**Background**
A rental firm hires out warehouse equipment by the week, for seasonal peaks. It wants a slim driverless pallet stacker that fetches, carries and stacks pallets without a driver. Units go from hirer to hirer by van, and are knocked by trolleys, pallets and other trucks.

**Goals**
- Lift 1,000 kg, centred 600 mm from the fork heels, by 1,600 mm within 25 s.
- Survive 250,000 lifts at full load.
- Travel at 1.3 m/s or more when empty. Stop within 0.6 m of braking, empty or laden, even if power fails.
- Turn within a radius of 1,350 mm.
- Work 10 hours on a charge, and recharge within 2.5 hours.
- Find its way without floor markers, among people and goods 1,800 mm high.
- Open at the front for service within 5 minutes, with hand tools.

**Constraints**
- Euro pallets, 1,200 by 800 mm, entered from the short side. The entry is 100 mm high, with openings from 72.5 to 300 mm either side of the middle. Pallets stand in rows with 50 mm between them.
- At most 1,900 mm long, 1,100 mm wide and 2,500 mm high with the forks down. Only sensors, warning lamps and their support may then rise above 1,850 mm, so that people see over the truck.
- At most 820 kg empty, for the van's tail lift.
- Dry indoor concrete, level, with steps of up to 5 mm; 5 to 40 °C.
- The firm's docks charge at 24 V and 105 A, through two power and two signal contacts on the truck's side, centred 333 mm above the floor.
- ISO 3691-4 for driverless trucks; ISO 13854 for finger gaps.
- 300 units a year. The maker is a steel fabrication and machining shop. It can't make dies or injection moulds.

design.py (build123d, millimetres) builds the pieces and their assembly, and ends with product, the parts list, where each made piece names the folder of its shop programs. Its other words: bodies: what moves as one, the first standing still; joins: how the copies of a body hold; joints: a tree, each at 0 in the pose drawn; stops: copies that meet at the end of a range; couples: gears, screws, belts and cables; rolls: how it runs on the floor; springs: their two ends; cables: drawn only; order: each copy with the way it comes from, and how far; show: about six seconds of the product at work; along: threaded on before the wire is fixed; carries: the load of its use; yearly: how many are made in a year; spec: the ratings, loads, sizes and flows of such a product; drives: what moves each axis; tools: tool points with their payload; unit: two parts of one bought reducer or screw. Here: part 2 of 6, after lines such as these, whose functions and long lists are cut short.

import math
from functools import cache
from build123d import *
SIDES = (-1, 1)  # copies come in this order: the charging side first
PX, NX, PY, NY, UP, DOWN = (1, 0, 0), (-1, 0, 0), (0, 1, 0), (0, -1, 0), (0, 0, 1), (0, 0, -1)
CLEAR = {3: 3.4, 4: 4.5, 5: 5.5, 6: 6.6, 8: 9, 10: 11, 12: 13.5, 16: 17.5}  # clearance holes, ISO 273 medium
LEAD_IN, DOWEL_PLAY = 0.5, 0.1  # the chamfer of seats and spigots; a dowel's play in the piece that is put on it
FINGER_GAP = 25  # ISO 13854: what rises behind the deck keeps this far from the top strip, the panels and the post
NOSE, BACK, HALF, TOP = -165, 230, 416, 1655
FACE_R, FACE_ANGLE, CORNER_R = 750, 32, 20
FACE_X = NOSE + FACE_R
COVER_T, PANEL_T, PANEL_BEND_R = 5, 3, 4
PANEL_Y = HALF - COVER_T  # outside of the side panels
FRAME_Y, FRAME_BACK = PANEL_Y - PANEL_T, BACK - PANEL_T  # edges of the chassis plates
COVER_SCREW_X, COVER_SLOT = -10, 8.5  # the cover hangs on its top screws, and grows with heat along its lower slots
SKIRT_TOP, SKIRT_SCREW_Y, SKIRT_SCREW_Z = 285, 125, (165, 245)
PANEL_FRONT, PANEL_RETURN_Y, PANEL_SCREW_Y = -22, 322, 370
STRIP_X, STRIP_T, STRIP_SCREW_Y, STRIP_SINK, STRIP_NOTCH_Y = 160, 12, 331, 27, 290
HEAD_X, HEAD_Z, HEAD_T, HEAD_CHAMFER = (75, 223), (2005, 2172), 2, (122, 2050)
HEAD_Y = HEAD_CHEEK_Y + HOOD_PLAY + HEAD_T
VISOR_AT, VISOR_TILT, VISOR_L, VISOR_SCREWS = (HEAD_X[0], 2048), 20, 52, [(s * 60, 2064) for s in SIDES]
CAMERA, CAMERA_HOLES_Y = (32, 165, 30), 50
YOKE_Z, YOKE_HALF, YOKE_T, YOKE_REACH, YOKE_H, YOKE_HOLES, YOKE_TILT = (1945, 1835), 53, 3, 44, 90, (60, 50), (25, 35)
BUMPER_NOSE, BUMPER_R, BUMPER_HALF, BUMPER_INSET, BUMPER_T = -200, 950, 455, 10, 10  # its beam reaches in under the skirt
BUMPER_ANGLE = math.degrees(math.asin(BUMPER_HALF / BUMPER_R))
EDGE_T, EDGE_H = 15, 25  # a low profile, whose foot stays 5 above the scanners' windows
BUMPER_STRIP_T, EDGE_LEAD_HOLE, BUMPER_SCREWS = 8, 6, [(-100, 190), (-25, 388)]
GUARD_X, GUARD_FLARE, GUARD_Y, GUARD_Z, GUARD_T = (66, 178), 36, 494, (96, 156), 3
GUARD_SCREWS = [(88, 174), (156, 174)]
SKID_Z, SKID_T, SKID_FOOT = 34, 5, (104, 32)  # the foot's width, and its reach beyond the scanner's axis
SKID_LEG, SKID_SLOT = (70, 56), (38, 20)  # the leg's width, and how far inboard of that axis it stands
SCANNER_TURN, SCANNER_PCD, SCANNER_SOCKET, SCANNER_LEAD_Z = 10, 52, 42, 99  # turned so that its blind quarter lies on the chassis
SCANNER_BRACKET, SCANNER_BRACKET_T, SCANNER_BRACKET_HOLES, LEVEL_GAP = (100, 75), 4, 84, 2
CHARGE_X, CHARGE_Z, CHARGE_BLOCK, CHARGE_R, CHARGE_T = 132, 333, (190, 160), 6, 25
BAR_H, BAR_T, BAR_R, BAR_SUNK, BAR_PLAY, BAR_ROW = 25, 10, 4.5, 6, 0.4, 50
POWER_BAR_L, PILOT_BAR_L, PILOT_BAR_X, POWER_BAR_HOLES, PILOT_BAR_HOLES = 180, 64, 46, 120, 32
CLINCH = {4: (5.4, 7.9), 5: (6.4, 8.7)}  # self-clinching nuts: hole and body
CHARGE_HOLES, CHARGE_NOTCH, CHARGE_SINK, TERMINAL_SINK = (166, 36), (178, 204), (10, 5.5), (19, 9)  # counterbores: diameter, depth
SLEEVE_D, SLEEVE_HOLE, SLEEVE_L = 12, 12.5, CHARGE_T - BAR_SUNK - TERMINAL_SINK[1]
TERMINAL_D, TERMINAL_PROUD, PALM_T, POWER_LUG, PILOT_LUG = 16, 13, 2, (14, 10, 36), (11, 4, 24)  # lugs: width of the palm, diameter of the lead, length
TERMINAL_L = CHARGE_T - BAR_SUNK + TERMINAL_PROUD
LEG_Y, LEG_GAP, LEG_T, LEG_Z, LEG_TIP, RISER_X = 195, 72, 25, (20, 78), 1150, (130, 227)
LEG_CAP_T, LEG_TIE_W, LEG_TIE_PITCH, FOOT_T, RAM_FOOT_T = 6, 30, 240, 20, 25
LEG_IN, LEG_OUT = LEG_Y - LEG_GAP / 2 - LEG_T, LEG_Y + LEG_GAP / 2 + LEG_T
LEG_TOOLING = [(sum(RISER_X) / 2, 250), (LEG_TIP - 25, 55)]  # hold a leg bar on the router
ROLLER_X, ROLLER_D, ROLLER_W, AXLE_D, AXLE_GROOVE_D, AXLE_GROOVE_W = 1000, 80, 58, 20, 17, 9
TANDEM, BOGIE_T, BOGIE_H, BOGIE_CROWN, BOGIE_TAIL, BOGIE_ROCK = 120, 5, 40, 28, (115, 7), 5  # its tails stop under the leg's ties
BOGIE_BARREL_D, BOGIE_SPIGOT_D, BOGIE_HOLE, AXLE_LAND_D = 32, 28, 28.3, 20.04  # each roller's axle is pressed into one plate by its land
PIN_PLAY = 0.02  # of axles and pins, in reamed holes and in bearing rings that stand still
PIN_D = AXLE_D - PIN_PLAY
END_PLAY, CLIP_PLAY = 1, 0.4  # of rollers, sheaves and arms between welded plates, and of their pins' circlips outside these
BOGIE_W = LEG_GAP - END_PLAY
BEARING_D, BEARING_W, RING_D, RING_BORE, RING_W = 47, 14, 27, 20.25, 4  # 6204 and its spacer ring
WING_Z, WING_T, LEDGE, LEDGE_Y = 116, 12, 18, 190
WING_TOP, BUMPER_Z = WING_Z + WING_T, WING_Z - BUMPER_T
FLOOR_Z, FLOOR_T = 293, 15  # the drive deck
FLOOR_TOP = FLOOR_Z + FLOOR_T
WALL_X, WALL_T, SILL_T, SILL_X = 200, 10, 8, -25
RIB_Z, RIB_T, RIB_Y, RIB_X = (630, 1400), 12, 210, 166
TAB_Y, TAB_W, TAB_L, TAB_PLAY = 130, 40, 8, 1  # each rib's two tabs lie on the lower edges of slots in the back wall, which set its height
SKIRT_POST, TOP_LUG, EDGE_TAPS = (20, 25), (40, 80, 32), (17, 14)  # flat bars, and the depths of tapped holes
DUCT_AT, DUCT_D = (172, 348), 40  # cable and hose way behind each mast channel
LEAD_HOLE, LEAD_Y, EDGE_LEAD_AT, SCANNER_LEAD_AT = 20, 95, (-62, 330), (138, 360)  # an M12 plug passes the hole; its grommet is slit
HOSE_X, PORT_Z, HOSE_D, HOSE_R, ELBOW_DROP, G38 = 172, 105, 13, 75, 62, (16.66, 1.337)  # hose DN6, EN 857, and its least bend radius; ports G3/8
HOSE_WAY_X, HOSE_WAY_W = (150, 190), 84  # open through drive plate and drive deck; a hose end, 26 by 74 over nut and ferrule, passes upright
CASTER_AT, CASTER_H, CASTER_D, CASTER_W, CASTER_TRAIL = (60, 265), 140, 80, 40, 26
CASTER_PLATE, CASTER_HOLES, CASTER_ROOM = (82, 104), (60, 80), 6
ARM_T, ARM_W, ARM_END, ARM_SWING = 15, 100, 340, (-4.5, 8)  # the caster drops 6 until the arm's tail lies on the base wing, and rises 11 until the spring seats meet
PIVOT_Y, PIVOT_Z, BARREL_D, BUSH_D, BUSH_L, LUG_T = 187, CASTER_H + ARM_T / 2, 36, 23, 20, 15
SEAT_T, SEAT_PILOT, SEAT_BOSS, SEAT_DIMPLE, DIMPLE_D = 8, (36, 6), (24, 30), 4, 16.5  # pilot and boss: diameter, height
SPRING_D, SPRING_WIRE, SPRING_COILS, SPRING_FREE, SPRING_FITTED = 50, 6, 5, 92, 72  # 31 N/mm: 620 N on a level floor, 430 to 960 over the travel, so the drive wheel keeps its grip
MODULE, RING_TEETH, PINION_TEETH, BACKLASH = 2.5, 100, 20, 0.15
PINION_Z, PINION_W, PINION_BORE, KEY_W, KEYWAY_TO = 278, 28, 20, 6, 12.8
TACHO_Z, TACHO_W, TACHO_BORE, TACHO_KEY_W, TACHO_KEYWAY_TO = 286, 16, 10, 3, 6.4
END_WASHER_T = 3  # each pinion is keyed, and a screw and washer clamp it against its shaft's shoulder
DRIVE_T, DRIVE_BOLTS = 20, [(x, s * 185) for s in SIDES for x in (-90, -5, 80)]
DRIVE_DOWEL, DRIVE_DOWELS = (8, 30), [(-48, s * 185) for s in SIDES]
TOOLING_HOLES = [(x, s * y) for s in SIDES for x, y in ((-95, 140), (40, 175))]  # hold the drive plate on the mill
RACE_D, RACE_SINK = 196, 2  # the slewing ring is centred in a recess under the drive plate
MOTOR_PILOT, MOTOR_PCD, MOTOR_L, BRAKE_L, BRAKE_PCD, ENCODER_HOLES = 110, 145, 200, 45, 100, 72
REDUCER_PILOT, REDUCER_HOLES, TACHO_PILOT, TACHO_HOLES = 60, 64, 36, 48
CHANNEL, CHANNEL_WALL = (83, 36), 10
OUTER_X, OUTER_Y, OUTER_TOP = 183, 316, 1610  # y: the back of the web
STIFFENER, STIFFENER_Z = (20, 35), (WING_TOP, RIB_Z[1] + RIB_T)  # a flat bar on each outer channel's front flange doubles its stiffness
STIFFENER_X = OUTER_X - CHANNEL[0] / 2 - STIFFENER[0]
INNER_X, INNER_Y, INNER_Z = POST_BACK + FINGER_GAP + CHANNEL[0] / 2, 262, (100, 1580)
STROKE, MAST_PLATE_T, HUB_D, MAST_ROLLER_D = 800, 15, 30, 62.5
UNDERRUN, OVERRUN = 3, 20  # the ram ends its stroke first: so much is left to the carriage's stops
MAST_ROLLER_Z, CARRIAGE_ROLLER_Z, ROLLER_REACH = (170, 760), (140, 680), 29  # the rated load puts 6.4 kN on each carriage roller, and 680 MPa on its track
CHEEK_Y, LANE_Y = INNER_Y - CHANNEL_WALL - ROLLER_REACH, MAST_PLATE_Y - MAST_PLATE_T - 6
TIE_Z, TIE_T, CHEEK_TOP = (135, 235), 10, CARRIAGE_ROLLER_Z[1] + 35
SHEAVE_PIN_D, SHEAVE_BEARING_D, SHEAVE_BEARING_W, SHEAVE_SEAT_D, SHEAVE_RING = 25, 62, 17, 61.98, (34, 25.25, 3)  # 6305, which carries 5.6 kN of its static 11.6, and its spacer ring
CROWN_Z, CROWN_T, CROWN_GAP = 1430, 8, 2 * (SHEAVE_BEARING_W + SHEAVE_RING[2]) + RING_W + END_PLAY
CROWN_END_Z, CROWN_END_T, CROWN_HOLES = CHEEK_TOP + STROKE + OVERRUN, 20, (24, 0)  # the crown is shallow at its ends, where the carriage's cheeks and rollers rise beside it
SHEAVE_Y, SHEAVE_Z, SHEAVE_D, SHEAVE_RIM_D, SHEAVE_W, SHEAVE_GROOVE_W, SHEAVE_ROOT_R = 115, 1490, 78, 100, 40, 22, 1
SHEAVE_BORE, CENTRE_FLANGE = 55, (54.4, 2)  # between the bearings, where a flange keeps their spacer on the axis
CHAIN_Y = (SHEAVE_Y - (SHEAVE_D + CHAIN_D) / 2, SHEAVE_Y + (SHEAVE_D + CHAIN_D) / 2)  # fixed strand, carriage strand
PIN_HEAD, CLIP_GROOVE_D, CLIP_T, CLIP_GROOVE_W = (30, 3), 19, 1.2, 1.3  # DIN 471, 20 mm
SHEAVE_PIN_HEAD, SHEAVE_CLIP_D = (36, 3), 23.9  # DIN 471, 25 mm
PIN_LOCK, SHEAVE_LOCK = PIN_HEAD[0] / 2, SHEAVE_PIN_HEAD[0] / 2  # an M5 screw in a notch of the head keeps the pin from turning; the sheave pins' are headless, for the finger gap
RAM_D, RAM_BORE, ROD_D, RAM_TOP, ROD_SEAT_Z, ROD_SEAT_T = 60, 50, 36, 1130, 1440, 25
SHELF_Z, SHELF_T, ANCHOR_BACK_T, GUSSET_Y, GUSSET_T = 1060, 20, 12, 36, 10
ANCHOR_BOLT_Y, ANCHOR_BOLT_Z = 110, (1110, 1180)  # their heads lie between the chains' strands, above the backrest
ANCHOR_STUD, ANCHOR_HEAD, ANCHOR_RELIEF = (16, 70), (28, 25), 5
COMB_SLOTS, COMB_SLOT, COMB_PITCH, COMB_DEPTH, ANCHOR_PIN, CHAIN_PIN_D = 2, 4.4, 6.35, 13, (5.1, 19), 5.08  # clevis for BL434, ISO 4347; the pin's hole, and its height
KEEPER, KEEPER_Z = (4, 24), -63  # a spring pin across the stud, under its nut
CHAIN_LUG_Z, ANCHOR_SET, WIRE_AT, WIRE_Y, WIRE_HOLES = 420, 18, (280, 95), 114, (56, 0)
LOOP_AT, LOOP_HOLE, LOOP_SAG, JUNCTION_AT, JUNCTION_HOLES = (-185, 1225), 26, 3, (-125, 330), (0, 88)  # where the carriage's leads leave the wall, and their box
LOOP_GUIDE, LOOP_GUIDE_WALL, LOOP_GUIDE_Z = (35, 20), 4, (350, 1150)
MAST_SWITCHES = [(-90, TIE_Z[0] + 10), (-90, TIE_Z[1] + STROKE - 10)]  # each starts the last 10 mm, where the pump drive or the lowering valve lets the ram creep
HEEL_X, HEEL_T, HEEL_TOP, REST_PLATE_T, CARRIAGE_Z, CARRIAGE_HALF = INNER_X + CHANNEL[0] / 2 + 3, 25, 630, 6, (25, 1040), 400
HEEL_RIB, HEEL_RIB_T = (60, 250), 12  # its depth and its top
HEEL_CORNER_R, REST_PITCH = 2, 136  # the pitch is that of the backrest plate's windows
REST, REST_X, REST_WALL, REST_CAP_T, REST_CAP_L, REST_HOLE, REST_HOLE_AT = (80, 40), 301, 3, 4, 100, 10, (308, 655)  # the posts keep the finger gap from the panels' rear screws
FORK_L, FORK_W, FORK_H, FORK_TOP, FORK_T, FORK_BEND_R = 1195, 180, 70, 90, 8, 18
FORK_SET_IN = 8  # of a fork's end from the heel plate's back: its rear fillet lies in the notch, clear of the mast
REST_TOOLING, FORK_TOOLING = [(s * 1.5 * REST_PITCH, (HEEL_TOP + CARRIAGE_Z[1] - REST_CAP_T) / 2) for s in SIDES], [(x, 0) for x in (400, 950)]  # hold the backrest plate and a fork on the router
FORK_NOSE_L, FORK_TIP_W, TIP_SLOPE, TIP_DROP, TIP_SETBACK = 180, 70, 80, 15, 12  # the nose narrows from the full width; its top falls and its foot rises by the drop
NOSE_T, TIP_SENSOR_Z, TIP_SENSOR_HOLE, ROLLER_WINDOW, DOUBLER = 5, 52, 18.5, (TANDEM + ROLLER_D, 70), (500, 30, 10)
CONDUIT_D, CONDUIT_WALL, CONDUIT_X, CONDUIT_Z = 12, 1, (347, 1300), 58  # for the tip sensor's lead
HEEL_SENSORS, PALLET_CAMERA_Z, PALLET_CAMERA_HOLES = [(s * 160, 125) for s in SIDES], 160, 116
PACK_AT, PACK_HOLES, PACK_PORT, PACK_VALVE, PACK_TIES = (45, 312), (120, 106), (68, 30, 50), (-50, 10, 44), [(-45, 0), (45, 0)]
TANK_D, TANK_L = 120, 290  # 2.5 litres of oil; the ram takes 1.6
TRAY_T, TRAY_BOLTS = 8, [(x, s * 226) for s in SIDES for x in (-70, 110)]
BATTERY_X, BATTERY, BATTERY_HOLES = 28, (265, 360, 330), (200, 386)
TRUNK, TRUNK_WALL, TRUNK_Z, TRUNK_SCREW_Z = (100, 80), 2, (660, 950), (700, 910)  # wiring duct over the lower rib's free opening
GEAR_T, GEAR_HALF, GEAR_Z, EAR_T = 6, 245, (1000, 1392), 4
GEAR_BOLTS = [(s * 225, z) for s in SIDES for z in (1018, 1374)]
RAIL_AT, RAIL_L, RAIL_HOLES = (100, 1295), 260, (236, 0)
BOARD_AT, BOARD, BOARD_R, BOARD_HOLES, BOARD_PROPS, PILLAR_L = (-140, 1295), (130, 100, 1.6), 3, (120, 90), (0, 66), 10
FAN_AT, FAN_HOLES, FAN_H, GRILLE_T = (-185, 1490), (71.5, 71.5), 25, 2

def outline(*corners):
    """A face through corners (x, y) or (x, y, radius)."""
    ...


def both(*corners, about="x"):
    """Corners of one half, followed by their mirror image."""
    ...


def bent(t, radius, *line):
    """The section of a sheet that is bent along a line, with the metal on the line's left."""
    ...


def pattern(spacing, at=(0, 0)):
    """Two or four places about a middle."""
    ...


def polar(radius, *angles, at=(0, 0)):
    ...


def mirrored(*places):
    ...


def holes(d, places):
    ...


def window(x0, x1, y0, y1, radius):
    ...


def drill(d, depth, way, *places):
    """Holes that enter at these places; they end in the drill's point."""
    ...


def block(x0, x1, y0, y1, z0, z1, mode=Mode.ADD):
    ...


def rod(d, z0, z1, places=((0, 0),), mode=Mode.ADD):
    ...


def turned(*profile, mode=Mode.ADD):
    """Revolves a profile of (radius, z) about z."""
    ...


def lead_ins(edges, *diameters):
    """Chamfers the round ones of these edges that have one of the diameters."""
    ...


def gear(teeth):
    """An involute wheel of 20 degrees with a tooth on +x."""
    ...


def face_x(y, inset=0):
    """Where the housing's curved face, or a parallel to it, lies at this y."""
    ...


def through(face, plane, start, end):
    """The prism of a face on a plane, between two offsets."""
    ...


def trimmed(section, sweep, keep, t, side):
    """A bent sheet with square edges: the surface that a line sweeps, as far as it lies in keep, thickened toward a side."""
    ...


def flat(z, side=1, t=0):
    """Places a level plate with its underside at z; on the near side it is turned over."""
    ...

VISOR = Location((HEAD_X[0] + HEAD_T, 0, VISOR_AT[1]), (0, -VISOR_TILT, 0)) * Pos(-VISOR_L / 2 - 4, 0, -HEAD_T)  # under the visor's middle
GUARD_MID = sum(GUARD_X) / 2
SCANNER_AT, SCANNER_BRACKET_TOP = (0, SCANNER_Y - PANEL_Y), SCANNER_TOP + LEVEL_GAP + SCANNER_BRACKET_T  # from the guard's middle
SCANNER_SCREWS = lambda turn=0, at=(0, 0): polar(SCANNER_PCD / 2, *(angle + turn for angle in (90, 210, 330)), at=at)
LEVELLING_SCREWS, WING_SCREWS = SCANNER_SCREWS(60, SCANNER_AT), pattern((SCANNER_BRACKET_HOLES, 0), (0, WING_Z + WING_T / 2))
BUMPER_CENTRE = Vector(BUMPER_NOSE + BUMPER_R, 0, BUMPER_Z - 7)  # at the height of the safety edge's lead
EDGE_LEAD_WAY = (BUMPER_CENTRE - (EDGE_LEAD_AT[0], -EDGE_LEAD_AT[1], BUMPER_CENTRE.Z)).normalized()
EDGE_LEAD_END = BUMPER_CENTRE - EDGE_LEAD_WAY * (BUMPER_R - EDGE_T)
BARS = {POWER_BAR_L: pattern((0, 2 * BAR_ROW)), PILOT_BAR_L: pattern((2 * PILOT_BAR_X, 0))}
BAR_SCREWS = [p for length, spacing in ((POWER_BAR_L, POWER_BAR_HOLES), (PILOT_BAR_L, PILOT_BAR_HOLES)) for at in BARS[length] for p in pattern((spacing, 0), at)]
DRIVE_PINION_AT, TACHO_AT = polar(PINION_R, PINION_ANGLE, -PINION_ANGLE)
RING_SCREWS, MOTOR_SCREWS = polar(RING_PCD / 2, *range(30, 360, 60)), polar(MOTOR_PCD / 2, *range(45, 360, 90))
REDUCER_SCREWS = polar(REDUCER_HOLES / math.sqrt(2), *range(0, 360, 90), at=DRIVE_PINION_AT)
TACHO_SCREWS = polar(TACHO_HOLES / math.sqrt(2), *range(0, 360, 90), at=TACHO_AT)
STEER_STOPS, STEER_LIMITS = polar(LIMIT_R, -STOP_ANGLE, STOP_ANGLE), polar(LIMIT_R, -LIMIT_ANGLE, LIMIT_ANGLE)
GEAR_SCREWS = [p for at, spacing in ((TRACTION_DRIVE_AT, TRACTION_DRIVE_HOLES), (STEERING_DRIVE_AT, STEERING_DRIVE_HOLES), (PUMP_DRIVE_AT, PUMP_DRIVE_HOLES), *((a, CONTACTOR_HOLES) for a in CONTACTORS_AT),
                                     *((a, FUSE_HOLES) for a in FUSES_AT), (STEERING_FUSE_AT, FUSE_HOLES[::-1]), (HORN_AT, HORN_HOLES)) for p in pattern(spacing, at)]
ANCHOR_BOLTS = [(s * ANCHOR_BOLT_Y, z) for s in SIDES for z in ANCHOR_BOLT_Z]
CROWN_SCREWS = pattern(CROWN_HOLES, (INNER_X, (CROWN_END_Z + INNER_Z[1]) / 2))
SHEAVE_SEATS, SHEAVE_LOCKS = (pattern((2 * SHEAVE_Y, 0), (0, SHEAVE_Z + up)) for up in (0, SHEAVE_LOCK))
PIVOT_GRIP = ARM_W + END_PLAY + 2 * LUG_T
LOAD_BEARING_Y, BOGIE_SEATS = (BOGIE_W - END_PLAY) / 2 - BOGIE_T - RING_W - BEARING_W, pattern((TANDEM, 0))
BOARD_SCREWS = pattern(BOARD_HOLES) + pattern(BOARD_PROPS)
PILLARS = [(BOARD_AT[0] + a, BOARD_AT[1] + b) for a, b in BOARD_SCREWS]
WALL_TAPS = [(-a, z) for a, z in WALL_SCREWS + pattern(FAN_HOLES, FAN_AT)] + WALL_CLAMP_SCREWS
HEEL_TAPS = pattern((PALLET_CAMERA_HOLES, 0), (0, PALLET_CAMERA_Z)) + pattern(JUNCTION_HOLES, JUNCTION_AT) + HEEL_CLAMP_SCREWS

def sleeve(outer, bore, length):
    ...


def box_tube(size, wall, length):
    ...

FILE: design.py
def make_head_back():
    with BuildPart() as back:
        with BuildSketch():
            add(outline(*both((HEAD_Y - HEAD_T, HEAD_Z[0] + 4), (HEAD_Y - HEAD_T, HEAD_Z[1] - HEAD_T), about="y")))
        extrude(amount=HEAD_T)
    return back.part


def make_visor():
    """Its upright leg lies inside the hood; the depth camera hangs under the sloping one."""
    x, z = HEAD_X[0] + HEAD_T, VISOR_AT[1]
    with BuildPart() as visor:
        with BuildSketch(Plane.XZ):
            add(bent(HEAD_T, HEAD_T, (x, z + 26), (x, z), polar(VISOR_L, 180 + VISOR_TILT, at=(x, z))[0]))
        extrude(amount=HEAD_Y - 3 * HEAD_T, both=True)
        drill(CLINCH[4][0], HEAD_T, PX, *((x, y, h) for y, h in VISOR_SCREWS))
        with Locations(VISOR):
            rod(CLEAR[4], -1, 2 * HEAD_T, [(0, s * CAMERA_HOLES_Y) for s in SIDES], Mode.SUBTRACT)
    return visor.part


def make_yoke():
    """Holds a tilted sensor or lamp on the post's face, which is its x = 0."""
    with BuildPart() as yoke:
        with BuildSketch():
            add(bent(YOKE_T, YOKE_T, (-YOKE_REACH - 20, -YOKE_HALF), (0, -YOKE_HALF), (0, YOKE_HALF), (-YOKE_REACH - 20, YOKE_HALF)))
        extrude(amount=YOKE_H / 2, both=True)
        with BuildSketch(Plane.XZ):
            add(outline(*both((0, YOKE_H / 2), (-22, YOKE_H / 2, 10), (-YOKE_REACH - 16, 14, 10))))
            holes(CLEAR[6], [(-YOKE_REACH, 0)])
        extrude(amount=YOKE_HALF, both=True, mode=Mode.INTERSECT)
        drill(CLEAR[4], YOKE_T, NX, *((0, y, z) for y, z in pattern(YOKE_HOLES)))
        drill(LEAD_HOLE, YOKE_T, NX, (0, 0, 0))
    return yoke.part


# ---------------------------------------------------------------- bumper, scanner guards, charging plate
def bumper_arc(outer, inner):
    """A piece of ring about the bumper's centre, between two depths behind its front."""
    front, rear = (polar(BUMPER_R - depth, 180 - BUMPER_ANGLE, 180, 180 + BUMPER_ANGLE, at=tuple(BUMPER_CENTRE)) for depth in (outer, inner))
    return Face(Wire([Edge.make_three_point_arc(*front), Edge.make_line(front[2], rear[2]), Edge.make_three_point_arc(*rear), Edge.make_line(rear[0], front[0])]))


def make_bumper_beam():
    """Bolted under the base wings; it fills the room between the safety edge and the skirt."""
    with BuildPart() as beam:
        with BuildSketch():
            add(bumper_arc(EDGE_T + BUMPER_STRIP_T, BUMPER_R / 2))
            holes(2 * (FACE_R - BUMPER_INSET), [(FACE_X, 0)])
            for x, y in mirrored(*BUMPER_SCREWS):  # ears
                root = face_x(abs(y) - 18)
                add(outline((root, y - 18), (x + 18, y - 18, 17), (x + 18, y + 18, 17), (root, y + 18)))
            holes(CLEAR[10], mirrored(*BUMPER_SCREWS))
        extrude(amount=BUMPER_T)
    return beam.part


def make_bumper_strip():
    """Stitch-welded to the beam's front; it backs the safety edge over its whole height."""
    with BuildPart() as strip:
        extrude(flat(WING_Z) * bumper_arc(EDGE_T, EDGE_T + BUMPER_STRIP_T), EDGE_H, dir=DOWN)
        drill(EDGE_LEAD_HOLE, BUMPER_STRIP_T + 2, EDGE_LEAD_WAY, EDGE_LEAD_END - EDGE_LEAD_WAY)
    return strip.part


def make_guard_lid():
    """Covers the scanner without touching it; its upright leg is screwed through the side panel. Drawn about the guard's middle."""
    half, top, reach = (GUARD_X[1] - GUARD_X[0]) / 2, GUARD_Z[1], GUARD_Y - PANEL_Y
    wide = half + GUARD_FLARE * (1 - 12 / reach)
    with BuildPart() as lid:
        with BuildSketch(Plane.YZ):
            add(bent(GUARD_T, GUARD_T, (0, top + 32), (0, top - GUARD_T), (reach, top - GUARD_T)))
        extrude(amount=wide, both=True)
        with BuildSketch():
            add(outline(*both((wide, 0), (wide, 12), (half, reach, 2 * GUARD_T), about="y")))
        extrude(amount=top + 32, mode=Mode.INTERSECT)
        drill(CLEAR[6], GUARD_T, PY, *((x - GUARD_MID, 0, z) for x, z in GUARD_SCREWS))
    return lid.part


def make_guard_band():
    """Its ends stand against the side panel, and take a knock off the lid's bend."""
    half, reach = (GUARD_X[1] - GUARD_X[0]) / 2, GUARD_Y - PANEL_Y
    with BuildPart() as band:
        with BuildSketch(Plane.XY.offset(GUARD_Z[0])):
            add(bent(GUARD_T, GUARD_T, *both((half + GUARD_FLARE * (1 - 1.5 / reach), 1.5), (half, reach), about="y")))
        extrude(amount=GUARD_Z[1] - GUARD_T - GUARD_Z[0])
    return band.part


def make_skid():
    """Shields the scanner's optics from below. Its leg is welded under the base wing, in the scanner's blind quarter. Drawn about the scanner's axis."""
    (foot, reach), (leg, inboard) = SKID_FOOT, SKID_LEG
    back = -inboard - SKID_T
    with BuildPart() as skid:
        with BuildSketch(Plane.YZ):
            add(bent(SKID_T, SKID_T, (back, WING_Z), (back, SKID_Z), (reach, SKID_Z)))
        extrude(amount=foot / 2, both=True)
        with BuildSketch():
            add(outline(*both((leg / 2, back), (leg / 2, -reach, 5), (foot / 2, -reach / 2, 10), (foot / 2, reach, 25), about="y")))
        extrude(amount=WING_Z, mode=Mode.INTERSECT)
        with BuildSketch(Plane.XZ.offset(inboard)):  # for the scanner's plug
            with Locations((0, SCANNER_LEAD_Z)):
                SlotOverall(*SKID_SLOT)
        extrude(amount=SKID_T, mode=Mode.SUBTRACT)
    return skid.part


def make_scanner_bracket():
    """Screwed to the base wing's edge. Three screws draw the scanner up against three set screws, which level it. Drawn about the guard's middle, with holes for either side."""
    (wide, reach), t, top = SCANNER_BRACKET, SCANNER_BRACKET_T, SCANNER_BRACKET_TOP
    with BuildPart() as bracket:
        with BuildSketch(Plane.YZ):
            add(bent(t, t, (reach, top), (0, top), (0, WING_Z - 2)))
        extrude(amount=wide / 2, both=True)
        fillet(bracket.edges().filter_by(Axis.Z).group_by(Axis.Y)[-1], 20)
        drill(CLEAR[5], t, PY, *((x, 0, z) for x, z in WING_SCREWS))
        rod(CLEAR[4], top - t, top, [p for s in SIDES for p in SCANNER_SCREWS(s * SCANNER_TURN, SCANNER_AT)], Mode.SUBTRACT)
        rod(4, top - t, top, LEVELLING_SCREWS, Mode.SUBTRACT)
    return bracket.part


def make_charging_block():
    with BuildPart() as body:
        with BuildSketch():
            RectangleRounded(*CHARGE_BLOCK, CHARGE_R)
            holes(SLEEVE_HOLE, BAR_SCREWS)
            holes(CLEAR[5], pattern(CHARGE_HOLES))
        extrude(amount=CHARGE_T)
        with BuildSketch(Plane.XY.offset(CHARGE_T)):
            for length, places in BARS.items():
                with Locations(*places):
                    RectangleRounded(length + BAR_PLAY, BAR_H + BAR_PLAY, BAR_R + BAR_PLAY / 2)
        extrude(amount=-BAR_SUNK, mode=Mode.SUBTRACT)
        rod(CHARGE_SINK[0], CHARGE_T - CHARGE_SINK[1], CHARGE_T, pattern(CHARGE_HOLES), Mode.SUBTRACT)
        rod(TERMINAL_SINK[0], 0, TERMINAL_SINK[1], BAR_SCREWS, Mode.SUBTRACT)  # for the terminal posts' shoulders and the other screws' heads
    return body.part


def make_terminal_sleeve():
    """Takes the force of a bar's second screw off the block."""
    return sleeve(SLEEVE_D, CLEAR[6], SLEEVE_L)


def make_terminal_post():
    """Carries the current from a bar, at z = 0, through block and panel to its lead's lug. Its shoulder holds the bar in the block."""
    bore, neck, body, end = CLEAR[6] / 2, SLEEVE_D / 2, TERMINAL_D / 2, TERMINAL_L
    with BuildPart() as post:
        turned((bore, 0), (neck - LEAD_IN, 0), (neck, LEAD_IN), (neck, SLEEVE_L), (body, SLEEVE_L), (body, end - LEAD_IN), (body - LEAD_IN, end), (bore, end))
    return post.part


def contact_bar(length, spacing):
    with BuildPart() as bar:
        with BuildSketch():
            RectangleRounded(length, BAR_H, BAR_R)
            holes(6, pattern((spacing, 0)))
        extrude(amount=BAR_T)
    return bar.part


def make_power_bar():
    return contact_bar(POWER_BAR_L, POWER_BAR_HOLES)


def make_pilot_bar():
    return contact_bar(PILOT_BAR_L, PILOT_BAR_HOLES)


# ---------------------------------------------------------------- chassis weldment
def plate(t, face, *drilled):
    """A flat piece: its outline, and its holes as (diameter, places)."""
    with BuildPart() as part:
        with BuildSketch():
            add(face)
            for d, places in drilled:
                holes(d, places)
        extrude(amount=t)
    return part.part


def seated(piece, d=AXLE_D):
    """With a lead-in at both ends of its reamed holes for an axle or pin."""
    with BuildPart() as part:
        add(piece)
        lead_ins(part.edges(), d)
    return part.part


def slab(x0, x1, y0, y1, radius=0):
    return outline((x0, y0, radius), (x1, y0, radius), (x1, y1, radius), (x0, y1, radius))


def nosed(inset, *corners):
    """A face whose first and last corners lie on the housing's curve (give their y only), and are joined by it."""
    first, *between, last = corners
    ends = [Vector(face_x(y, inset), y) for y in (first, (first + last) / 2, last)]
    face = outline((ends[0].X, first), *between, (ends[2].X, last))
    chord = face.edges().sort_by_distance((ends[0] + ends[2]) / 2)[0]
    return Face(Wire([*(e for e in face.edges() if not e.is_same(chord)), Edge.make_three_point_arc(*ends)]))


def round_the_mast(front=STIFFENER_X):
    """Corners of a chassis plate from its side to its back: round the outer channel and its stiffener, with a lane for the inner mast's roller plate."""
    return [(FRAME_BACK, FRAME_Y, PANEL_BEND_R + 1), (FRAME_BACK, OUTER_Y), (front, OUTER_Y), (front, LANE_Y, 4)]


def make_leg_bar():
    (low, high), (front, rear) = LEG_Z, RISER_X
    with BuildPart() as bar:
        with BuildSketch():
            add(outline((front, low + 30), (front + 30, low), (LEG_TIP - 40, low, 30), (LEG_TIP, low + 22, 10), (LEG_TIP, high, 14), (rear, high, 20), (rear, FLOOR_Z), (front, FLOOR_Z)))
            holes(AXLE_D, [(ROLLER_X, ROLLER_D / 2)])
            holes(CLEAR[6], LEG_TOOLING)
        extrude(amount=LEG_T)
        drill(8, ROLLER_D / 2 - low - 4, PY, (ROLLER_X, low, LEG_T / 2))  # for the axle's set screw
        lead_ins(bar.edges(), AXLE_D)
    return bar.part


def make_leg_cap():
    return plate(LEG_CAP_T, slab(RISER_X[1] + 30, ROLLER_X - (LEG_TIE_PITCH + LEG_TIE_W) / 2, -LEG_GAP / 2, LEG_GAP / 2))


def make_leg_tie():
    return plate(FOOT_T, slab(-LEG_TIE_W / 2, LEG_TIE_W / 2, -LEG_GAP / 2, LEG_GAP / 2))


def make_ram_foot():
    return plate(RAM_FOOT_T, slab(WALL_X + WALL_T, HEEL_X - 10, -LEG_IN, LEG_IN), (CLEAR[12], [(INNER_X, 0)]), (4, pattern(WIRE_HOLES, WIRE_AT)))


def make_mast_foot():
    return plate(FOOT_T, slab(RISER_X[0], RISER_X[1] + 3, LEG_OUT, OUTER_Y + 14))


def make_lower_wall():
    with BuildPart() as wall:
        with BuildSketch():
            add(slab(-LEG_IN, LEG_IN, LEG_Z[0] + 10, FLOOR_Z))
            window(-16, 16, PORT_Z - 17, PORT_Z + 45, 12)
            holes(12, MAST_SWITCHES[:1])
            holes(LOOP_HOLE, [(LEAD_Y, PORT_Z + 10)])
        extrude(amount=WALL_T)
    return wall.part


def make_back_wall():
    with BuildPart() as wall:
        with BuildSketch():
            add(slab(-LANE_Y, LANE_Y, FLOOR_TOP, TOP - STRIP_T))
            holes(10, ANCHOR_BOLTS + GEAR_BOLTS)
            holes(12, MAST_SWITCHES[1:])
            holes(LOOP_HOLE, [(LOOP_AT[0], LOOP_AT[1] - LOOP_SAG)])
            holes(4, WALL_TAPS)
            with Locations(*((s * TAB_Y, z) for s in SIDES for z in RIB_Z)):
                Rectangle(TAB_W + TAB_PLAY, RIB_T + TAB_PLAY, align=(Align.CENTER, Align.MIN), mode=Mode.SUBTRACT)
            with Locations((-FAN_AT[0], FAN_AT[1])), GridLocations(20, 0, 3, 1):
                SlotOverall(60, 10, rotation=90, mode=Mode.SUBTRACT)
        extrude(amount=WALL_T)
    return wall.part


def make_loop_guide():
    """A channel on the back wall, in which the energy chain's fixed leg lies."""
    return channel(LOOP_GUIDE_Z[1] - LOOP_GUIDE_Z[0], LOOP_GUIDE, LOOP_GUIDE_WALL)


def make_base_wing():
    """Its front edge carries the skirt, and stands out as a ledge toward the corner; its side edge carries the scanner's bracket."""
    ledge_y, end, flange = PANEL_Y + LEDGE, GUARD_X[0] - GUARD_FLARE - 4, (OUTER_X - CHANNEL[0] / 2, OUTER_Y - CHANNEL[1])
    with BuildPart() as wing:
        with BuildSketch():
            add(nosed(COVER_T, LEDGE_Y + 20, (0, LEDGE_Y + 20), (0, 160), (-70, 160, 40), (-115, 105, 5), 105))
            add(nosed(COVER_T - LEDGE, ledge_y, (end, ledge_y, 4), (end, PANEL_Y), (FRAME_BACK - 4, PANEL_Y), (FRAME_BACK, FRAME_Y), *round_the_mast(flange[0])[1:3], flange, (RISER_X[0], flange[1], 4),
                      (RISER_X[0], LEG_IN), (70, 160, 40), (-30, 160), (-30, LEDGE_Y), LEDGE_Y))
            with Locations(CASTER_AT):
                RectangleRounded(*(size + 2 * CASTER_ROOM for size in CASTER_PLATE), 12, mode=Mode.SUBTRACT)
            holes(10, BUMPER_SCREWS)
            holes(LEAD_HOLE, [EDGE_LEAD_AT, SCANNER_LEAD_AT])
        extrude(amount=WING_T)
        drill(5, EDGE_TAPS[0], NY, *((GUARD_MID + x, PANEL_Y, z - WING_Z) for x, z in WING_SCREWS))
    return wing.part


def make_skirt_post():
    """Flat bar; its front face is x = 0."""
    deep, wide = SKIRT_POST
    with BuildPart() as post:
        block(0, deep, -wide / 2, wide / 2, WING_TOP, FLOOR_Z)
        drill(8, deep, PX, *((0, 0, z) for z in SKIRT_SCREW_Z))
    return post.part


def make_rib_post():
    deep, wide = SKIRT_POST
    with BuildPart() as post:
        block(-deep / 2, deep / 2, -wide / 2, wide / 2, FLOOR_TOP, RIB_Z[0])
    return post.part


def make_sill():
    near, far = CHARGE_NOTCH
    with BuildPart() as sill:
        with BuildSketch():
            add(outline((SILL_X, WING_TOP), (FRAME_BACK - 5, WING_TOP), (FRAME_BACK - 5, FLOOR_Z), (far, FLOOR_Z), (far, FLOOR_Z - 26, 8), (near, FLOOR_Z - 26, 8), (near, FLOOR_Z), (SILL_X, FLOOR_Z)))
            holes(6, GUARD_SCREWS)
        extrude(amount=SILL_T)
    return sill.part


def edge_holes(z):
    """Tapped holes in a chassis plate's edges, for the screws of the front cover and the side panels. They are drilled after welding, through a jig that stands on the base wings."""
    for s in SIDES:
        drill(5, EDGE_TAPS[0], (0, -s, 0), (COVER_SCREW_X, s * FRAME_Y, z))
        drill(5, EDGE_TAPS[1], NX, (FRAME_BACK, s * PANEL_SCREW_Y, z))


def make_drive_deck():
    with BuildPart() as deck:
        with BuildSketch():
            add(nosed(10, FRAME_Y - 6, *both((SILL_X, FRAME_Y), *round_the_mast(), (FRAME_BACK, LANE_Y)), 6 - FRAME_Y))
            holes(304, [(0, 0)])  # the gear case swings in it
            holes(68, [DRIVE_PINION_AT, TACHO_AT])
            window(NOSE, 0, -70, 70, 1)
            holes(12, DRIVE_BOLTS)
            holes(DRIVE_DOWEL[0], DRIVE_DOWELS)
            holes(16, mirrored(CASTER_AT))
            holes(DUCT_D, mirrored(DUCT_AT))
            window(*CHARGE_NOTCH, -FRAME_Y - 20, -DUCT_AT[1], 8)  # for the lower charging bar's lead
            holes(LEAD_HOLE, mirrored((HOSE_X, LEAD_Y)))
            window(0, HOSE_WAY_X[1], -HOSE_WAY_W / 2, HOSE_WAY_W / 2, 10)  # for the hose
        extrude(amount=FLOOR_T)
        edge_holes(FLOOR_T / 2)
    return deck.part

def make_rib():
    """Ties the outer channels to the back wall. The lower one carries the battery tray and the power pack; cables pass the other openings."""
    with BuildPart() as rib:
        with BuildSketch():
            add(nosed(10, FRAME_Y - 6, *both((SILL_X, FRAME_Y), *round_the_mast(), (WALL_X, LANE_Y)), 6 - FRAME_Y))
            with Locations(*mirrored((WALL_X, TAB_Y))):
                Rectangle(2 * TAB_L, TAB_W)
            window(NOSE - 30, RIB_X, -RIB_Y, RIB_Y, 20)
            holes(TANK_D + 6, mirrored(PACK_AT))
            holes(DUCT_D, mirrored(DUCT_AT))
            holes(8, TRAY_BOLTS + mirrored(*pattern(PACK_HOLES, PACK_AT)))
        extrude(amount=RIB_T)
        edge_holes(RIB_T / 2)
    return rib.part


def channel(length, size=CHANNEL, t=CHANNEL_WALL):
    """Rolled channel: the back of its web on y = 0, open toward +y."""
    h, w = size
    with BuildPart() as part:
        with BuildSketch():
            add(outline(*both((h / 2, 0), (h / 2, w), (h / 2 - t, w), (h / 2 - t, t), about="y")))
        extrude(amount=length)
    return part.part


def make_outer_channel():
    return channel(OUTER_TOP - LEG_Z[1])


def make_mast_stiffener():
    """Flat bar; its front face is x = 0."""
    deep, wide = STIFFENER
    with BuildPart() as bar:
        block(0, deep, -wide / 2, wide / 2, *STIFFENER_Z)
        drill(4, EDGE_TAPS[1], PX, *((0, 0, z) for z in TRUNK_SCREW_Z))
    return bar.part


def make_top_lug():
    """Flat bar, welded to the web's back; its top is z = 0."""
    wide, long, tapped = TOP_LUG
    with BuildPart() as lug:
        block(-wide / 2, wide / 2, OUTER_Y - STRIP_SCREW_Y, STRIP_SCREW_Y - OUTER_Y, -long, 0)
        drill(12, tapped, DOWN, (0, 0, 0))
    return lug.part


# ---------------------------------------------------------------- undercarriage
def make_load_axle():
    """The bogie rocks on it."""
    half, r, (near, far) = LEG_GAP / 2 + LEG_T, PIN_D / 2, ((LEG_GAP + LEG_T + s * AXLE_GROOVE_W) / 2 for s in SIDES)
    with BuildPart() as axle:
        turned(*both((r, near), (AXLE_GROOVE_D / 2, near), (AXLE_GROOVE_D / 2, far), (r, far), (r, half - 1), (r - 1, half), (0, half)))
    return axle.part


def make_bogie_plate():
    (tail, tip), half, shoulder = BOGIE_TAIL, BOGIE_H / 2, (TANDEM + AXLE_D) / 2
    side = outline(*both((shoulder, -half, 30), (tail, -tip, 4), (tail, tip), (BOGIE_BARREL_D / 2, BOGIE_CROWN, 30), about="y"))
    return seated(plate(BOGIE_T, side, (BOGIE_HOLE, [(0, 0)]), (AXLE_D, BOGIE_SEATS)))


def make_bogie_barrel():
    """Welded between the bogie's plates; it takes two bushes."""
    half, r, spigot, bore = BOGIE_W / 2, BOGIE_BARREL_D / 2, BOGIE_SPIGOT_D / 2, BUSH_D / 2
    with BuildPart() as barrel:
        turned(*both((bore, half - LEAD_IN), (bore + LEAD_IN, half), (spigot - LEAD_IN, half), (spigot, half - LEAD_IN), (spigot, half - BOGIE_T), (r, half - BOGIE_T)))
    return barrel.part


def make_roller_axle():
    """Lies in reamed holes of both bogie plates, and is caught between the leg's bars."""
    half, r, land = BOGIE_W / 2, PIN_D / 2, AXLE_LAND_D / 2
    with BuildPart() as axle:
        turned((0, -half), (r - LEAD_IN, -half), (r, LEAD_IN - half), (r, half - BOGIE_T - LEAD_IN), (land, half - BOGIE_T), (land, half - LEAD_IN), (land - LEAD_IN, half), (0, half))
    return axle.part


def make_spacer_ring():
    return sleeve(RING_D, RING_BORE, RING_W)


def make_sheave_ring():
    return sleeve(*SHEAVE_RING)


def make_centre_ring():
    """The spacer between a sheave's bearings; its flange keeps it on the axis until the pin is in."""
    (d, t), half, r, bore = CENTRE_FLANGE, RING_W / 2, SHEAVE_RING[0] / 2, SHEAVE_RING[1] / 2
    with BuildPart() as ring:
        turned(*both((bore, half), (r, half), (r, t / 2), (d / 2, t / 2)))
    return ring.part


def headed_pin(d, grip, head, high, groove_d):
    """Its head bears on z = 0; a groove for a DIN 471 circlip follows the grip."""
    r, groove = d / 2, grip + CLIP_PLAY
    end = groove + CLIP_GROOVE_W + 3
    with BuildPart() as pin:
        turned((0, -high), (head / 2 - 0.5, -high), (head / 2, 0.5 - high), (head / 2, 0), (r, 0), (r, groove), (groove_d / 2, groove), (groove_d / 2, groove + CLIP_GROOVE_W),
               (r, groove + CLIP_GROOVE_W), (r, end - 1), (r - 1, end), (0, end))
        rod(CLEAR[5], -high, 0, [(head / 2, 0)], Mode.SUBTRACT)
    return pin.part


def make_pivot_pin():
    return headed_pin(PIN_D, PIVOT_GRIP, *PIN_HEAD, CLIP_GROOVE_D)


def make_pivot_lug():
    high = PIVOT_Z - WING_TOP
    return seated(plate(LUG_T, outline((-22, -high), (22, -high), (22, 22, 20), (-22, 22, 20)), (AXLE_D, [(0, 0)]), (5, [(0, PIN_LOCK)])))


def make_caster_arm():
    """Drawn about the caster's swivel axis."""
    root, end = PIVOT_Y + BARREL_D / 2 - CASTER_AT[1], ARM_END - CASTER_AT[1]
    return plate(ARM_T, outline(*both((ARM_W / 2, root), (ARM_W / 2, 56, 10), (22, end, 6), about="y")), (8, pattern(CASTER_HOLES)))


def make_pivot_barrel():
    half, r, bore = ARM_W / 2, BARREL_D / 2, BUSH_D / 2
    with BuildPart() as barrel:
        turned(*both((bore, half - 0.5), (bore + 0.5, half), (r - 0.5, half), (r, half - 0.5)))
    return barrel.part


def make_spring_seat():
    """Two face each other inside the spring, which their pilots centre; their bosses are the arm's hard stop. The upper one takes the adjusting bolt in its dimple."""
    r, (pilot, step), (boss, top) = SPRING_D / 2, *((d / 2, SEAT_T + high) for d, high in (SEAT_PILOT, SEAT_BOSS))
    with BuildPart() as seat:
        turned((0, SEAT_DIMPLE), (DIMPLE_D / 2, SEAT_DIMPLE), (DIMPLE_D / 2, 0), (r - 0.5, 0), (r, 0.5), (r, SEAT_T), (pilot, SEAT_T), (pilot, step - 1), (pilot - 1, step), (boss, step),
               (boss, top - 1), (boss - 1, top), (0, top))
    return seat.part


def make_caster_spring():
    with BuildPart() as spring:
        rod(SPRING_D, 0, SPRING_FITTED)
        rod(SPRING_D - 2 * SPRING_WIRE, 0, SPRING_FITTED, mode=Mode.SUBTRACT)
    return spring.part


# ---------------------------------------------------------------- drive
def drive_blank():
    edge = outline(*both((HOSE_WAY_X[0], HOSE_WAY_W / 2, 10), (162, HOSE_WAY_W / 2 + 12, 10), (162, 150, 10), (110, 205, 10), (-112, 205, 10), (-140, 90, 30)))
    return plate(DRIVE_T, edge, (MOTOR_PILOT, [(0, 0)]), (REDUCER_PILOT, [DRIVE_PINION_AT]), (TACHO_PILOT, [TACHO_AT]),
                 (CLEAR[12], DRIVE_BOLTS), (CLEAR[8], RING_SCREWS + TOOLING_HOLES), (8, MOTOR_SCREWS), (6, REDUCER_SCREWS), (4, TACHO_SCREWS), (12, STEER_LIMITS), (16, STEER_STOPS),
                 (DRIVE_DOWEL[0] + DOWEL_PLAY, DRIVE_DOWELS))


def make_drive_plate():
    with BuildPart() as part:
        add(drive_blank())
        rod(RACE_D, 0, RACE_SINK, mode=Mode.SUBTRACT)
        lead_ins(part.edges().group_by(Axis.Z)[0], RACE_D)
        lead_ins(part.edges().group_by(Axis.Z)[-1], MOTOR_PILOT, REDUCER_PILOT, TACHO_PILOT)
    return part.part


def keyed_pinion(width, bore, key, keyway_to):
    with BuildPart() as pinion:
        with BuildSketch():
            add(gear(PINION_TEETH))
            holes(bore, [(0, 0)])
            add(slab(0, keyway_to, -key / 2, key / 2), mode=Mode.SUBTRACT)  # DIN 6885
        extrude(amount=width)
    return pinion.part


def make_steering_pinion():
    return keyed_pinion(PINION_W, PINION_BORE, KEY_W, KEYWAY_TO)


def make_end_washer():
    return plate(END_WASHER_T, Face(Wire.make_circle(16)), (CLEAR[6], [(0, 0)]))


def make_encoder_pinion():
    return keyed_pinion(TACHO_W, TACHO_BORE, TACHO_KEY_W, TACHO_KEYWAY_TO)


def make_encoder_washer():
    return plate(END_WASHER_T, Face(Wire.make_circle(10)), (CLEAR[4], [(0, 0)]))


# ---------------------------------------------------------------- inner mast and chain gear
def make_inner_channel():
    with BuildPart() as part:
        add(channel(INNER_Z[1] - INNER_Z[0]))
        drill(CLEAR[12], CHANNEL_WALL, PY, *((x - INNER_X, 0, z - INNER_Z[0]) for x, z in CROWN_SCREWS))
    return part.part


def make_roller_plate():
    (low, high), front, waist, rear = MAST_ROLLER_Z, OUTER_X - 35, INNER_X - CHANNEL[0] / 2 - 15, INNER_X + CHANNEL[0] / 2 - 12
    return plate(MAST_PLATE_T, outline((rear, low - 55), (rear, high + 55), (waist, high + 55, 20), (front, high + 35, 20), (front, high - 35, 20), (waist, high - 110, 40), (waist, low + 110, 40),
                                       (front, low + 35, 20), (front, low - 35, 20), (waist, low - 55, 20)), (HUB_D, [(OUTER_X, z) for z in MAST_ROLLER_Z]))


def make_mast_tie():
    return plate(TIE_T, slab(CHANNEL[1] - INNER_Y, INNER_Y - CHANNEL[1], *TIE_Z))


def make_carriage_stop():
    return plate(TIE_T, slab(INNER_X - 24, INNER_X + CHANNEL[0] / 2, CHEEK_Y - MAST_PLATE_T - 3, INNER_Y))


def make_crown_plate():
    half, neck = INNER_Y - CHANNEL_WALL - CROWN_END_T, CHEEK_Y - MAST_PLATE_T - 10
    side = outline(*both((SHEAVE_Y + SHEAVE_RIM_D / 2 + 10, CROWN_Z, 10), (neck, CROWN_END_Z, 8), (half, CROWN_END_Z), (half, INNER_Z[1]), about="y"))
    return seated(plate(CROWN_T, side, (SHEAVE_PIN_D, SHEAVE_SEATS), (5, SHEAVE_LOCKS)), SHEAVE_PIN_D)


def make_crown_end():
    half = CROWN_GAP / 2 + CROWN_T
    return plate(CROWN_END_T, slab(INNER_X - half, INNER_X + half, CROWN_END_Z, INNER_Z[1]), (12, CROWN_SCREWS))


def make_crown_cap():
    half = INNER_X - HEAD_X[1] - FINGER_GAP
    return plate(CROWN_T, slab(INNER_X - half, INNER_X + half, -INNER_Y, INNER_Y, 4), (26, [(INNER_X, 0)]))


def make_rod_seat():
    return plate(ROD_SEAT_T, slab(-CROWN_GAP / 2, CROWN_GAP / 2, -50, 50), (CLEAR[12], [(0, 0)]))


def make_sheave():
    half, groove, rim, seat = SHEAVE_W / 2, SHEAVE_GROOVE_W / 2, SHEAVE_RIM_D / 2, SHEAVE_SEAT_D / 2
    with BuildPart() as sheave:
        turned(*both((SHEAVE_BORE / 2, RING_W / 2), (seat, RING_W / 2), (seat, half - 0.5), (seat + 0.5, half), (rim - 0.5, half), (rim, half - 0.5), (rim, groove), (SHEAVE_D / 2, groove, SHEAVE_ROOT_R)))
    return sheave.part


def make_sheave_pin():
    return headed_pin(SHEAVE_PIN_D - PIN_PLAY, CROWN_GAP + 2 * CROWN_T, *SHEAVE_PIN_HEAD, SHEAVE_CLIP_D)


def make_anchor_back():
    return plate(ANCHOR_BACK_T, slab(-ANCHOR_BOLT_Y - 20, ANCHOR_BOLT_Y + 20, SHELF_Z - 15, SHELF_Z + 140, 6), (CLEAR[10], ANCHOR_BOLTS))


def make_anchor_shelf():
    """Takes the chains' fixed ends, and holds the ram's barrel in its fork."""
    with BuildPart() as shelf:
        with BuildSketch():
            add(outline(*both((WALL_X + WALL_T + ANCHOR_BACK_T, 95), (INNER_X + 24, 95, 12))))
            holes(RAM_D + 1, [(INNER_X, 0)])
            holes(CLEAR[16], mirrored((INNER_X, CHAIN_Y[0])))
            window(INNER_X, INNER_X + 40, -24, 24, 1)
        extrude(amount=SHELF_T)
    return shelf.part


def make_anchor_gusset():
    x, z = WALL_X + WALL_T + ANCHOR_BACK_T, SHELF_Z + SHELF_T
    return plate(GUSSET_T, outline((x, z), (INNER_X + 15, z), (INNER_X + 15, z + 12), (x + 12, z + 110), (x, z + 110)))


def make_chain_anchor():
    """A comb: each of the end link's two pairs of plates has its slot, and the pin is in shear at four places."""
    (d, stud), (head, high) = ANCHOR_STUD, ANCHOR_HEAD
    with BuildPart() as anchor:
        turned((0, -stud), (d / 2 - 1.5, -stud), (d / 2, 1.5 - stud), (d / 2, -ANCHOR_RELIEF), (d / 2 - 1.5, -ANCHOR_RELIEF), (d / 2 - 1.5, 0), (head / 2, 0), (head / 2, high - 1), (head / 2 - 1, high), (0, high))
        with BuildSketch(Plane.XY.offset(high)):
            with GridLocations(COMB_PITCH, 0, COMB_SLOTS, 1):
                Rectangle(COMB_SLOT, head + 2)
        extrude(amount=-COMB_DEPTH, mode=Mode.SUBTRACT)
        drill(ANCHOR_PIN[0], head, PX, (-head / 2, 0, ANCHOR_PIN[1]))
        drill(KEEPER[0], d, PX, (-d / 2, 0, KEEPER_Z))
    return anchor.part


# ---------------------------------------------------------------- carriage
def make_heel_plate():
    low, half = CARRIAGE_Z[0], CARRIAGE_HALF - REST[1]
    with BuildPart() as heel:
        with BuildSketch():
            add(slab(-half, half, low, HEEL_TOP, HEEL_CORNER_R))
            for s in SIDES:
                window(s * LEG_Y - FORK_W / 2, s * LEG_Y + FORK_W / 2, low - 30, FORK_TOP, FORK_BEND_R + FORK_T)
                window(s * (CHEEK_Y + 35), s * (half - 30), 260, HEEL_TOP - 50, 20)
            window(-80, 80, 240, HEEL_TOP - 50, 20)
            window(-49, 49, PALLET_CAMERA_Z - 14, PALLET_CAMERA_Z + 14, 4)
            holes(4, HEEL_TAPS)
            holes(18, HEEL_SENSORS)
        extrude(amount=HEEL_T)
    return heel.part


def make_heel_rib():
    """Backs the heel plate's narrow land outside each fork."""
    (deep, top), low = HEEL_RIB, CARRIAGE_Z[0]
    return plate(HEEL_RIB_T, outline((HEEL_X, low), (HEEL_X, top), (HEEL_X - 12, top), (HEEL_X - deep, FORK_TOP + 40, 20), (HEEL_X - deep, FORK_TOP - 20, 20), (HEEL_X - 25, low)))


def make_backrest_plate():
    half, (low, high) = CARRIAGE_HALF - REST[1], (HEEL_TOP, CARRIAGE_Z[1] - REST_CAP_T)
    with BuildPart() as rest:
        with BuildSketch():
            add(slab(-half, half, low, high))
            with Locations((0, (low + high) / 2)), GridLocations(REST_PITCH, 0, 5, 1):
                RectangleRounded(100, high - low - 80, 20, mode=Mode.SUBTRACT)
            holes(CLEAR[6], REST_TOOLING)
        extrude(amount=REST_PLATE_T)
    return rest.part


def make_carriage_cheek():
    front, foot = INNER_X - 28, INNER_Z[0] + UNDERRUN
    return plate(MAST_PLATE_T, outline((HEEL_X, foot), (HEEL_X, CHEEK_TOP), (front, CHEEK_TOP, 6), (front, foot, 6)), (HUB_D, [(INNER_X, z) for z in CARRIAGE_ROLLER_Z]))


def make_chain_lug():
    inner, outer = WIRE_Y - 12, CHEEK_Y - MAST_PLATE_T
    return plate(SHELF_T, outline((HEEL_X, inner), (HEEL_X, outer), (INNER_X - 26, outer), (INNER_X - 26, inner, 16)), (CLEAR[16], [(INNER_X, CHAIN_Y[1])]), (CLEAR[4], [(WIRE_AT[0], WIRE_Y)]))


def make_backrest_post():
    with BuildPart() as post:
        add(box_tube(REST, REST_WALL, CARRIAGE_Z[1] - REST_CAP_T - CARRIAGE_Z[0]))
        drill(REST_HOLE, REST[1], PY, (REST_HOLE_AT[0] - REST_X, -REST[1] / 2, REST_HOLE_AT[1] - CARRIAGE_Z[0]))
    return post.part


def make_backrest_cap():
    """Shuts a post, and runs on over the backrest plate toward the mast."""
    return plate(REST_CAP_T, slab(-REST[0] / 2, REST[0] / 2, -REST_CAP_L / 2, REST_CAP_L / 2, 2 * REST_WALL))


def make_fork():
    """A hollow fork that nests over its leg: the heel plate's back at x = 0, the top at z = 0."""
    half = FORK_W / 2
    with BuildPart() as fork:
        with BuildSketch(Plane.YZ.offset(FORK_SET_IN)):
            add(bent(FORK_T, FORK_BEND_R, (half, -FORK_H), (half, 0), (-half, 0), (-half, -FORK_H)))
        extrude(amount=FORK_L - FORK_NOSE_L - FORK_SET_IN)
        with BuildSketch():  # over the load rollers
            with Locations((ROLLER_X - HEEL_X, 0)):
                RectangleRounded(*ROLLER_WINDOW, 16)
            with Locations(*FORK_TOOLING):
                Circle(CLEAR[6] / 2)
        extrude(amount=-FORK_T, mode=Mode.SUBTRACT)
    return fork.part


def make_fork_doubler():
    """Welded inside the lower edge of each of a fork's flanges, from the heel on."""
    (long, high, t), rear, foot = DOUBLER, HEEL_X + FORK_SET_IN, FORK_TOP - FORK_H
    return plate(t, outline((rear, foot), (HEEL_X + long, foot), (HEEL_X + long, foot + t), (HEEL_X + 0.6 * long, foot + high), (rear, foot + high)))


def make_fork_conduit():
    with BuildPart() as conduit:
        add(make_ring(CONDUIT_D, CONDUIT_D - 2 * CONDUIT_WALL, CONDUIT_X[1] - CONDUIT_X[0]))
    return conduit.part


def nose_half(x):
    """Half the width of a fork's nose, at x from the end of its channel."""
    return (FORK_W - (FORK_W - FORK_TIP_W) * x / FORK_NOSE_L) / 2


def make_fork_tip():
    """The nose's top, welded to the end of the fork's channel, which is its x = 0."""
    with BuildLine(Plane.XZ.offset(FORK_W)) as top:
        FilletPolyline((0, 0), (FORK_NOSE_L - TIP_SLOPE, 0), (FORK_NOSE_L + TIP_SLOPE, -2 * TIP_DROP), radius=FORK_BEND_R + FORK_T)
    taper = outline(*both((0, FORK_W / 2), (FORK_NOSE_L, FORK_TIP_W / 2, 20)))
    with BuildPart() as tip:
        add(trimmed(top.wire(), (0, 2 * FORK_W, 0), through(taper, Plane.XY, -FORK_H, 1), FORK_T, DOWN))
    return tip.part


def make_fork_nose():
    """The nose's side walls and front, welded under the tip and to the fork's flanges; the tip sensor sits in its front."""
    slope, front = math.atan2(TIP_DROP, TIP_SLOPE), FORK_NOSE_L - TIP_SETBACK
    rear, knee = NOSE_T * math.sin(math.atan2(FORK_W - FORK_TIP_W, 2 * FORK_NOSE_L)), FORK_NOSE_L - TIP_SLOPE - FORK_T * math.tan(slope / 2)
    with BuildLine() as walls:
        FilletPolyline(*both((rear, nose_half(rear)), (front, nose_half(front))), radius=2 * NOSE_T)
    side = outline((0, -FORK_T), (knee, -FORK_T, FORK_BEND_R), (knee + TIP_SLOPE, -FORK_T - TIP_DROP), (FORK_NOSE_L, TIP_DROP - FORK_H), (0, -FORK_H))
    with BuildPart() as nose:
        add(trimmed(walls.wire(), (0, 0, -FORK_H), through(side, Plane.XZ, -FORK_W, FORK_W), NOSE_T, NX))
        drill(TIP_SENSOR_HOLE, NOSE_T, NX, (front, 0, TIP_SENSOR_Z - FORK_TOP))
    return nose.part


# ---------------------------------------------------------------- carriers of the hydraulics and electrics
def make_battery_tray():
    with BuildPart() as tray:
        with BuildSketch():
            add(slab(-112, RIB_X + 4, -242, 242, 12))
            window(-60, 120, -130, 130, 30)
            holes(CLEAR[8], TRAY_BOLTS)
            holes(8, pattern(BATTERY_HOLES, (BATTERY_X, 0)))
        extrude(amount=TRAY_T)
    return tray.part


def make_gear_plate():
    """Carries the drives and the controls, and takes their heat. Drawn as seen from the nose."""
    return plate(GEAR_T, slab(-GEAR_HALF, GEAR_HALF, *GEAR_Z, 8), (CLEAR[10], GEAR_BOLTS), (4, GEAR_SCREWS + pattern(RAIL_HOLES, RAIL_AT)), (3, PILLARS),
                 (LOOP_HOLE, [(-y, z) for y, z in (LOOP_AT, MAST_SWITCHES[1])]))


def make_io_board():
    return plate(BOARD[2], slab(-BOARD[0] / 2, BOARD[0] / 2, -BOARD[1] / 2, BOARD[1] / 2, BOARD_R), (3.2, BOARD_SCREWS))


# ---------------------------------------------------------------- bought: fasteners and bearings
def hexagon(flats, z0, z1, mode=Mode.ADD):
    extrude(Face(Wire.make_polygon([(x, y, z0) for x, y in polar(flats / math.sqrt(3), *range(0, 360, 60))])), z1 - z0, dir=UP, mode=mode)


@cache
def make_screw(name):
    """An ISO 4762, 7380, 10642, 4017 or 4026 screw, by its name."""
    standard, size = name.split(" M")
    d, length = map(int, size.split("x"))
    r, key = d / 2, {3: 2.5, 4: 3, 5: 4, 6: 5, 8: 6, 10: 8, 12: 10, 16: 14}[d]
    shank = [(0, -length), (r - 0.5, -length), (r, 0.5 - length)]
    with BuildPart() as screw:
        if standard == "ISO4762":
            head = {3: 5.5, 4: 7, 5: 8.5, 6: 10, 8: 13, 10: 16, 12: 18}[d] / 2
            turned(*shank, (r, 0), (head, 0), (head, 0.9 * d), (head - 0.1 * d, d), (0, d))
            hexagon(key, 0.45 * d, d, Mode.SUBTRACT)
        elif standard == "ISO7380":
            head = {4: 7.6, 5: 9.5, 6: 10.5, 8: 14}[d] / 2
            turned(*shank, (r, 0), (head, 0), (head, 0.08 * d), (0.8 * head, 0.4 * d, 0.5 * d), (0.42 * head, 0.55 * d), (0, 0.55 * d))
            hexagon(0.6 * d, 0.22 * d, d, Mode.SUBTRACT)
        elif standard == "ISO10642":
            turned(*shank, (r, -0.62 * d), (1.12 * d, 0), (0, 0))
            hexagon(key - 2, -0.44 * d, 0, Mode.SUBTRACT)
        elif standard == "ISO4017":
            turned(*shank, (r, 0), (0, 0))
            hexagon(1.5 * d, 0, 0.625 * d)
        else:
            turned(*shank, (r, 0), (0, 0))
            hexagon(r, -0.5 * d, 0, Mode.SUBTRACT)
    return screw.part


@cache
def make_nut(d, flats, high):
    with BuildPart() as nut:
        hexagon(flats, 0, high)
        rod(d, 0, high, mode=Mode.SUBTRACT)
    return nut.part


@cache
def make_ring(outer, bore, length):
    """Bearing rings, bushes and seals."""
    with BuildPart() as ring:
        rod(outer, 0, length)
        rod(bore, 0, length, mode=Mode.SUBTRACT)
    return ring.part


def make_grommet(hole, wall):
    """A push-in grommet: its flange lies under a wall on z = 0, its tapered lip springs out above it."""
    r, bore = hole / 2, hole / 2 - 3.5
    with BuildPart() as grommet:
        turned((bore, -2), (r + 2, -2, 1), (r + 2, 0), (r, 0), (r, wall), (r + 0.8, wall), (r - 1, wall + 2), (bore, wall + 2))
    return grommet.part


def make_circlip(groove_d):
    r = groove_d / 2
    with BuildPart() as clip:
        with BuildSketch():
            with Locations((0.5, 0)):
                Circle(r + 2.1)
            with Locations(*pattern((0, 6.4), (-r - 1.5, 0))):
                Circle(2.6)
            holes(groove_d, [(0, 0)])
            holes(2, pattern((0, 6.4), (-r - 1.7, 0)))
            add(slab(-groove_d, 0, -1, 1), mode=Mode.SUBTRACT)
        extrude(amount=CLIP_T)
    return clip.part
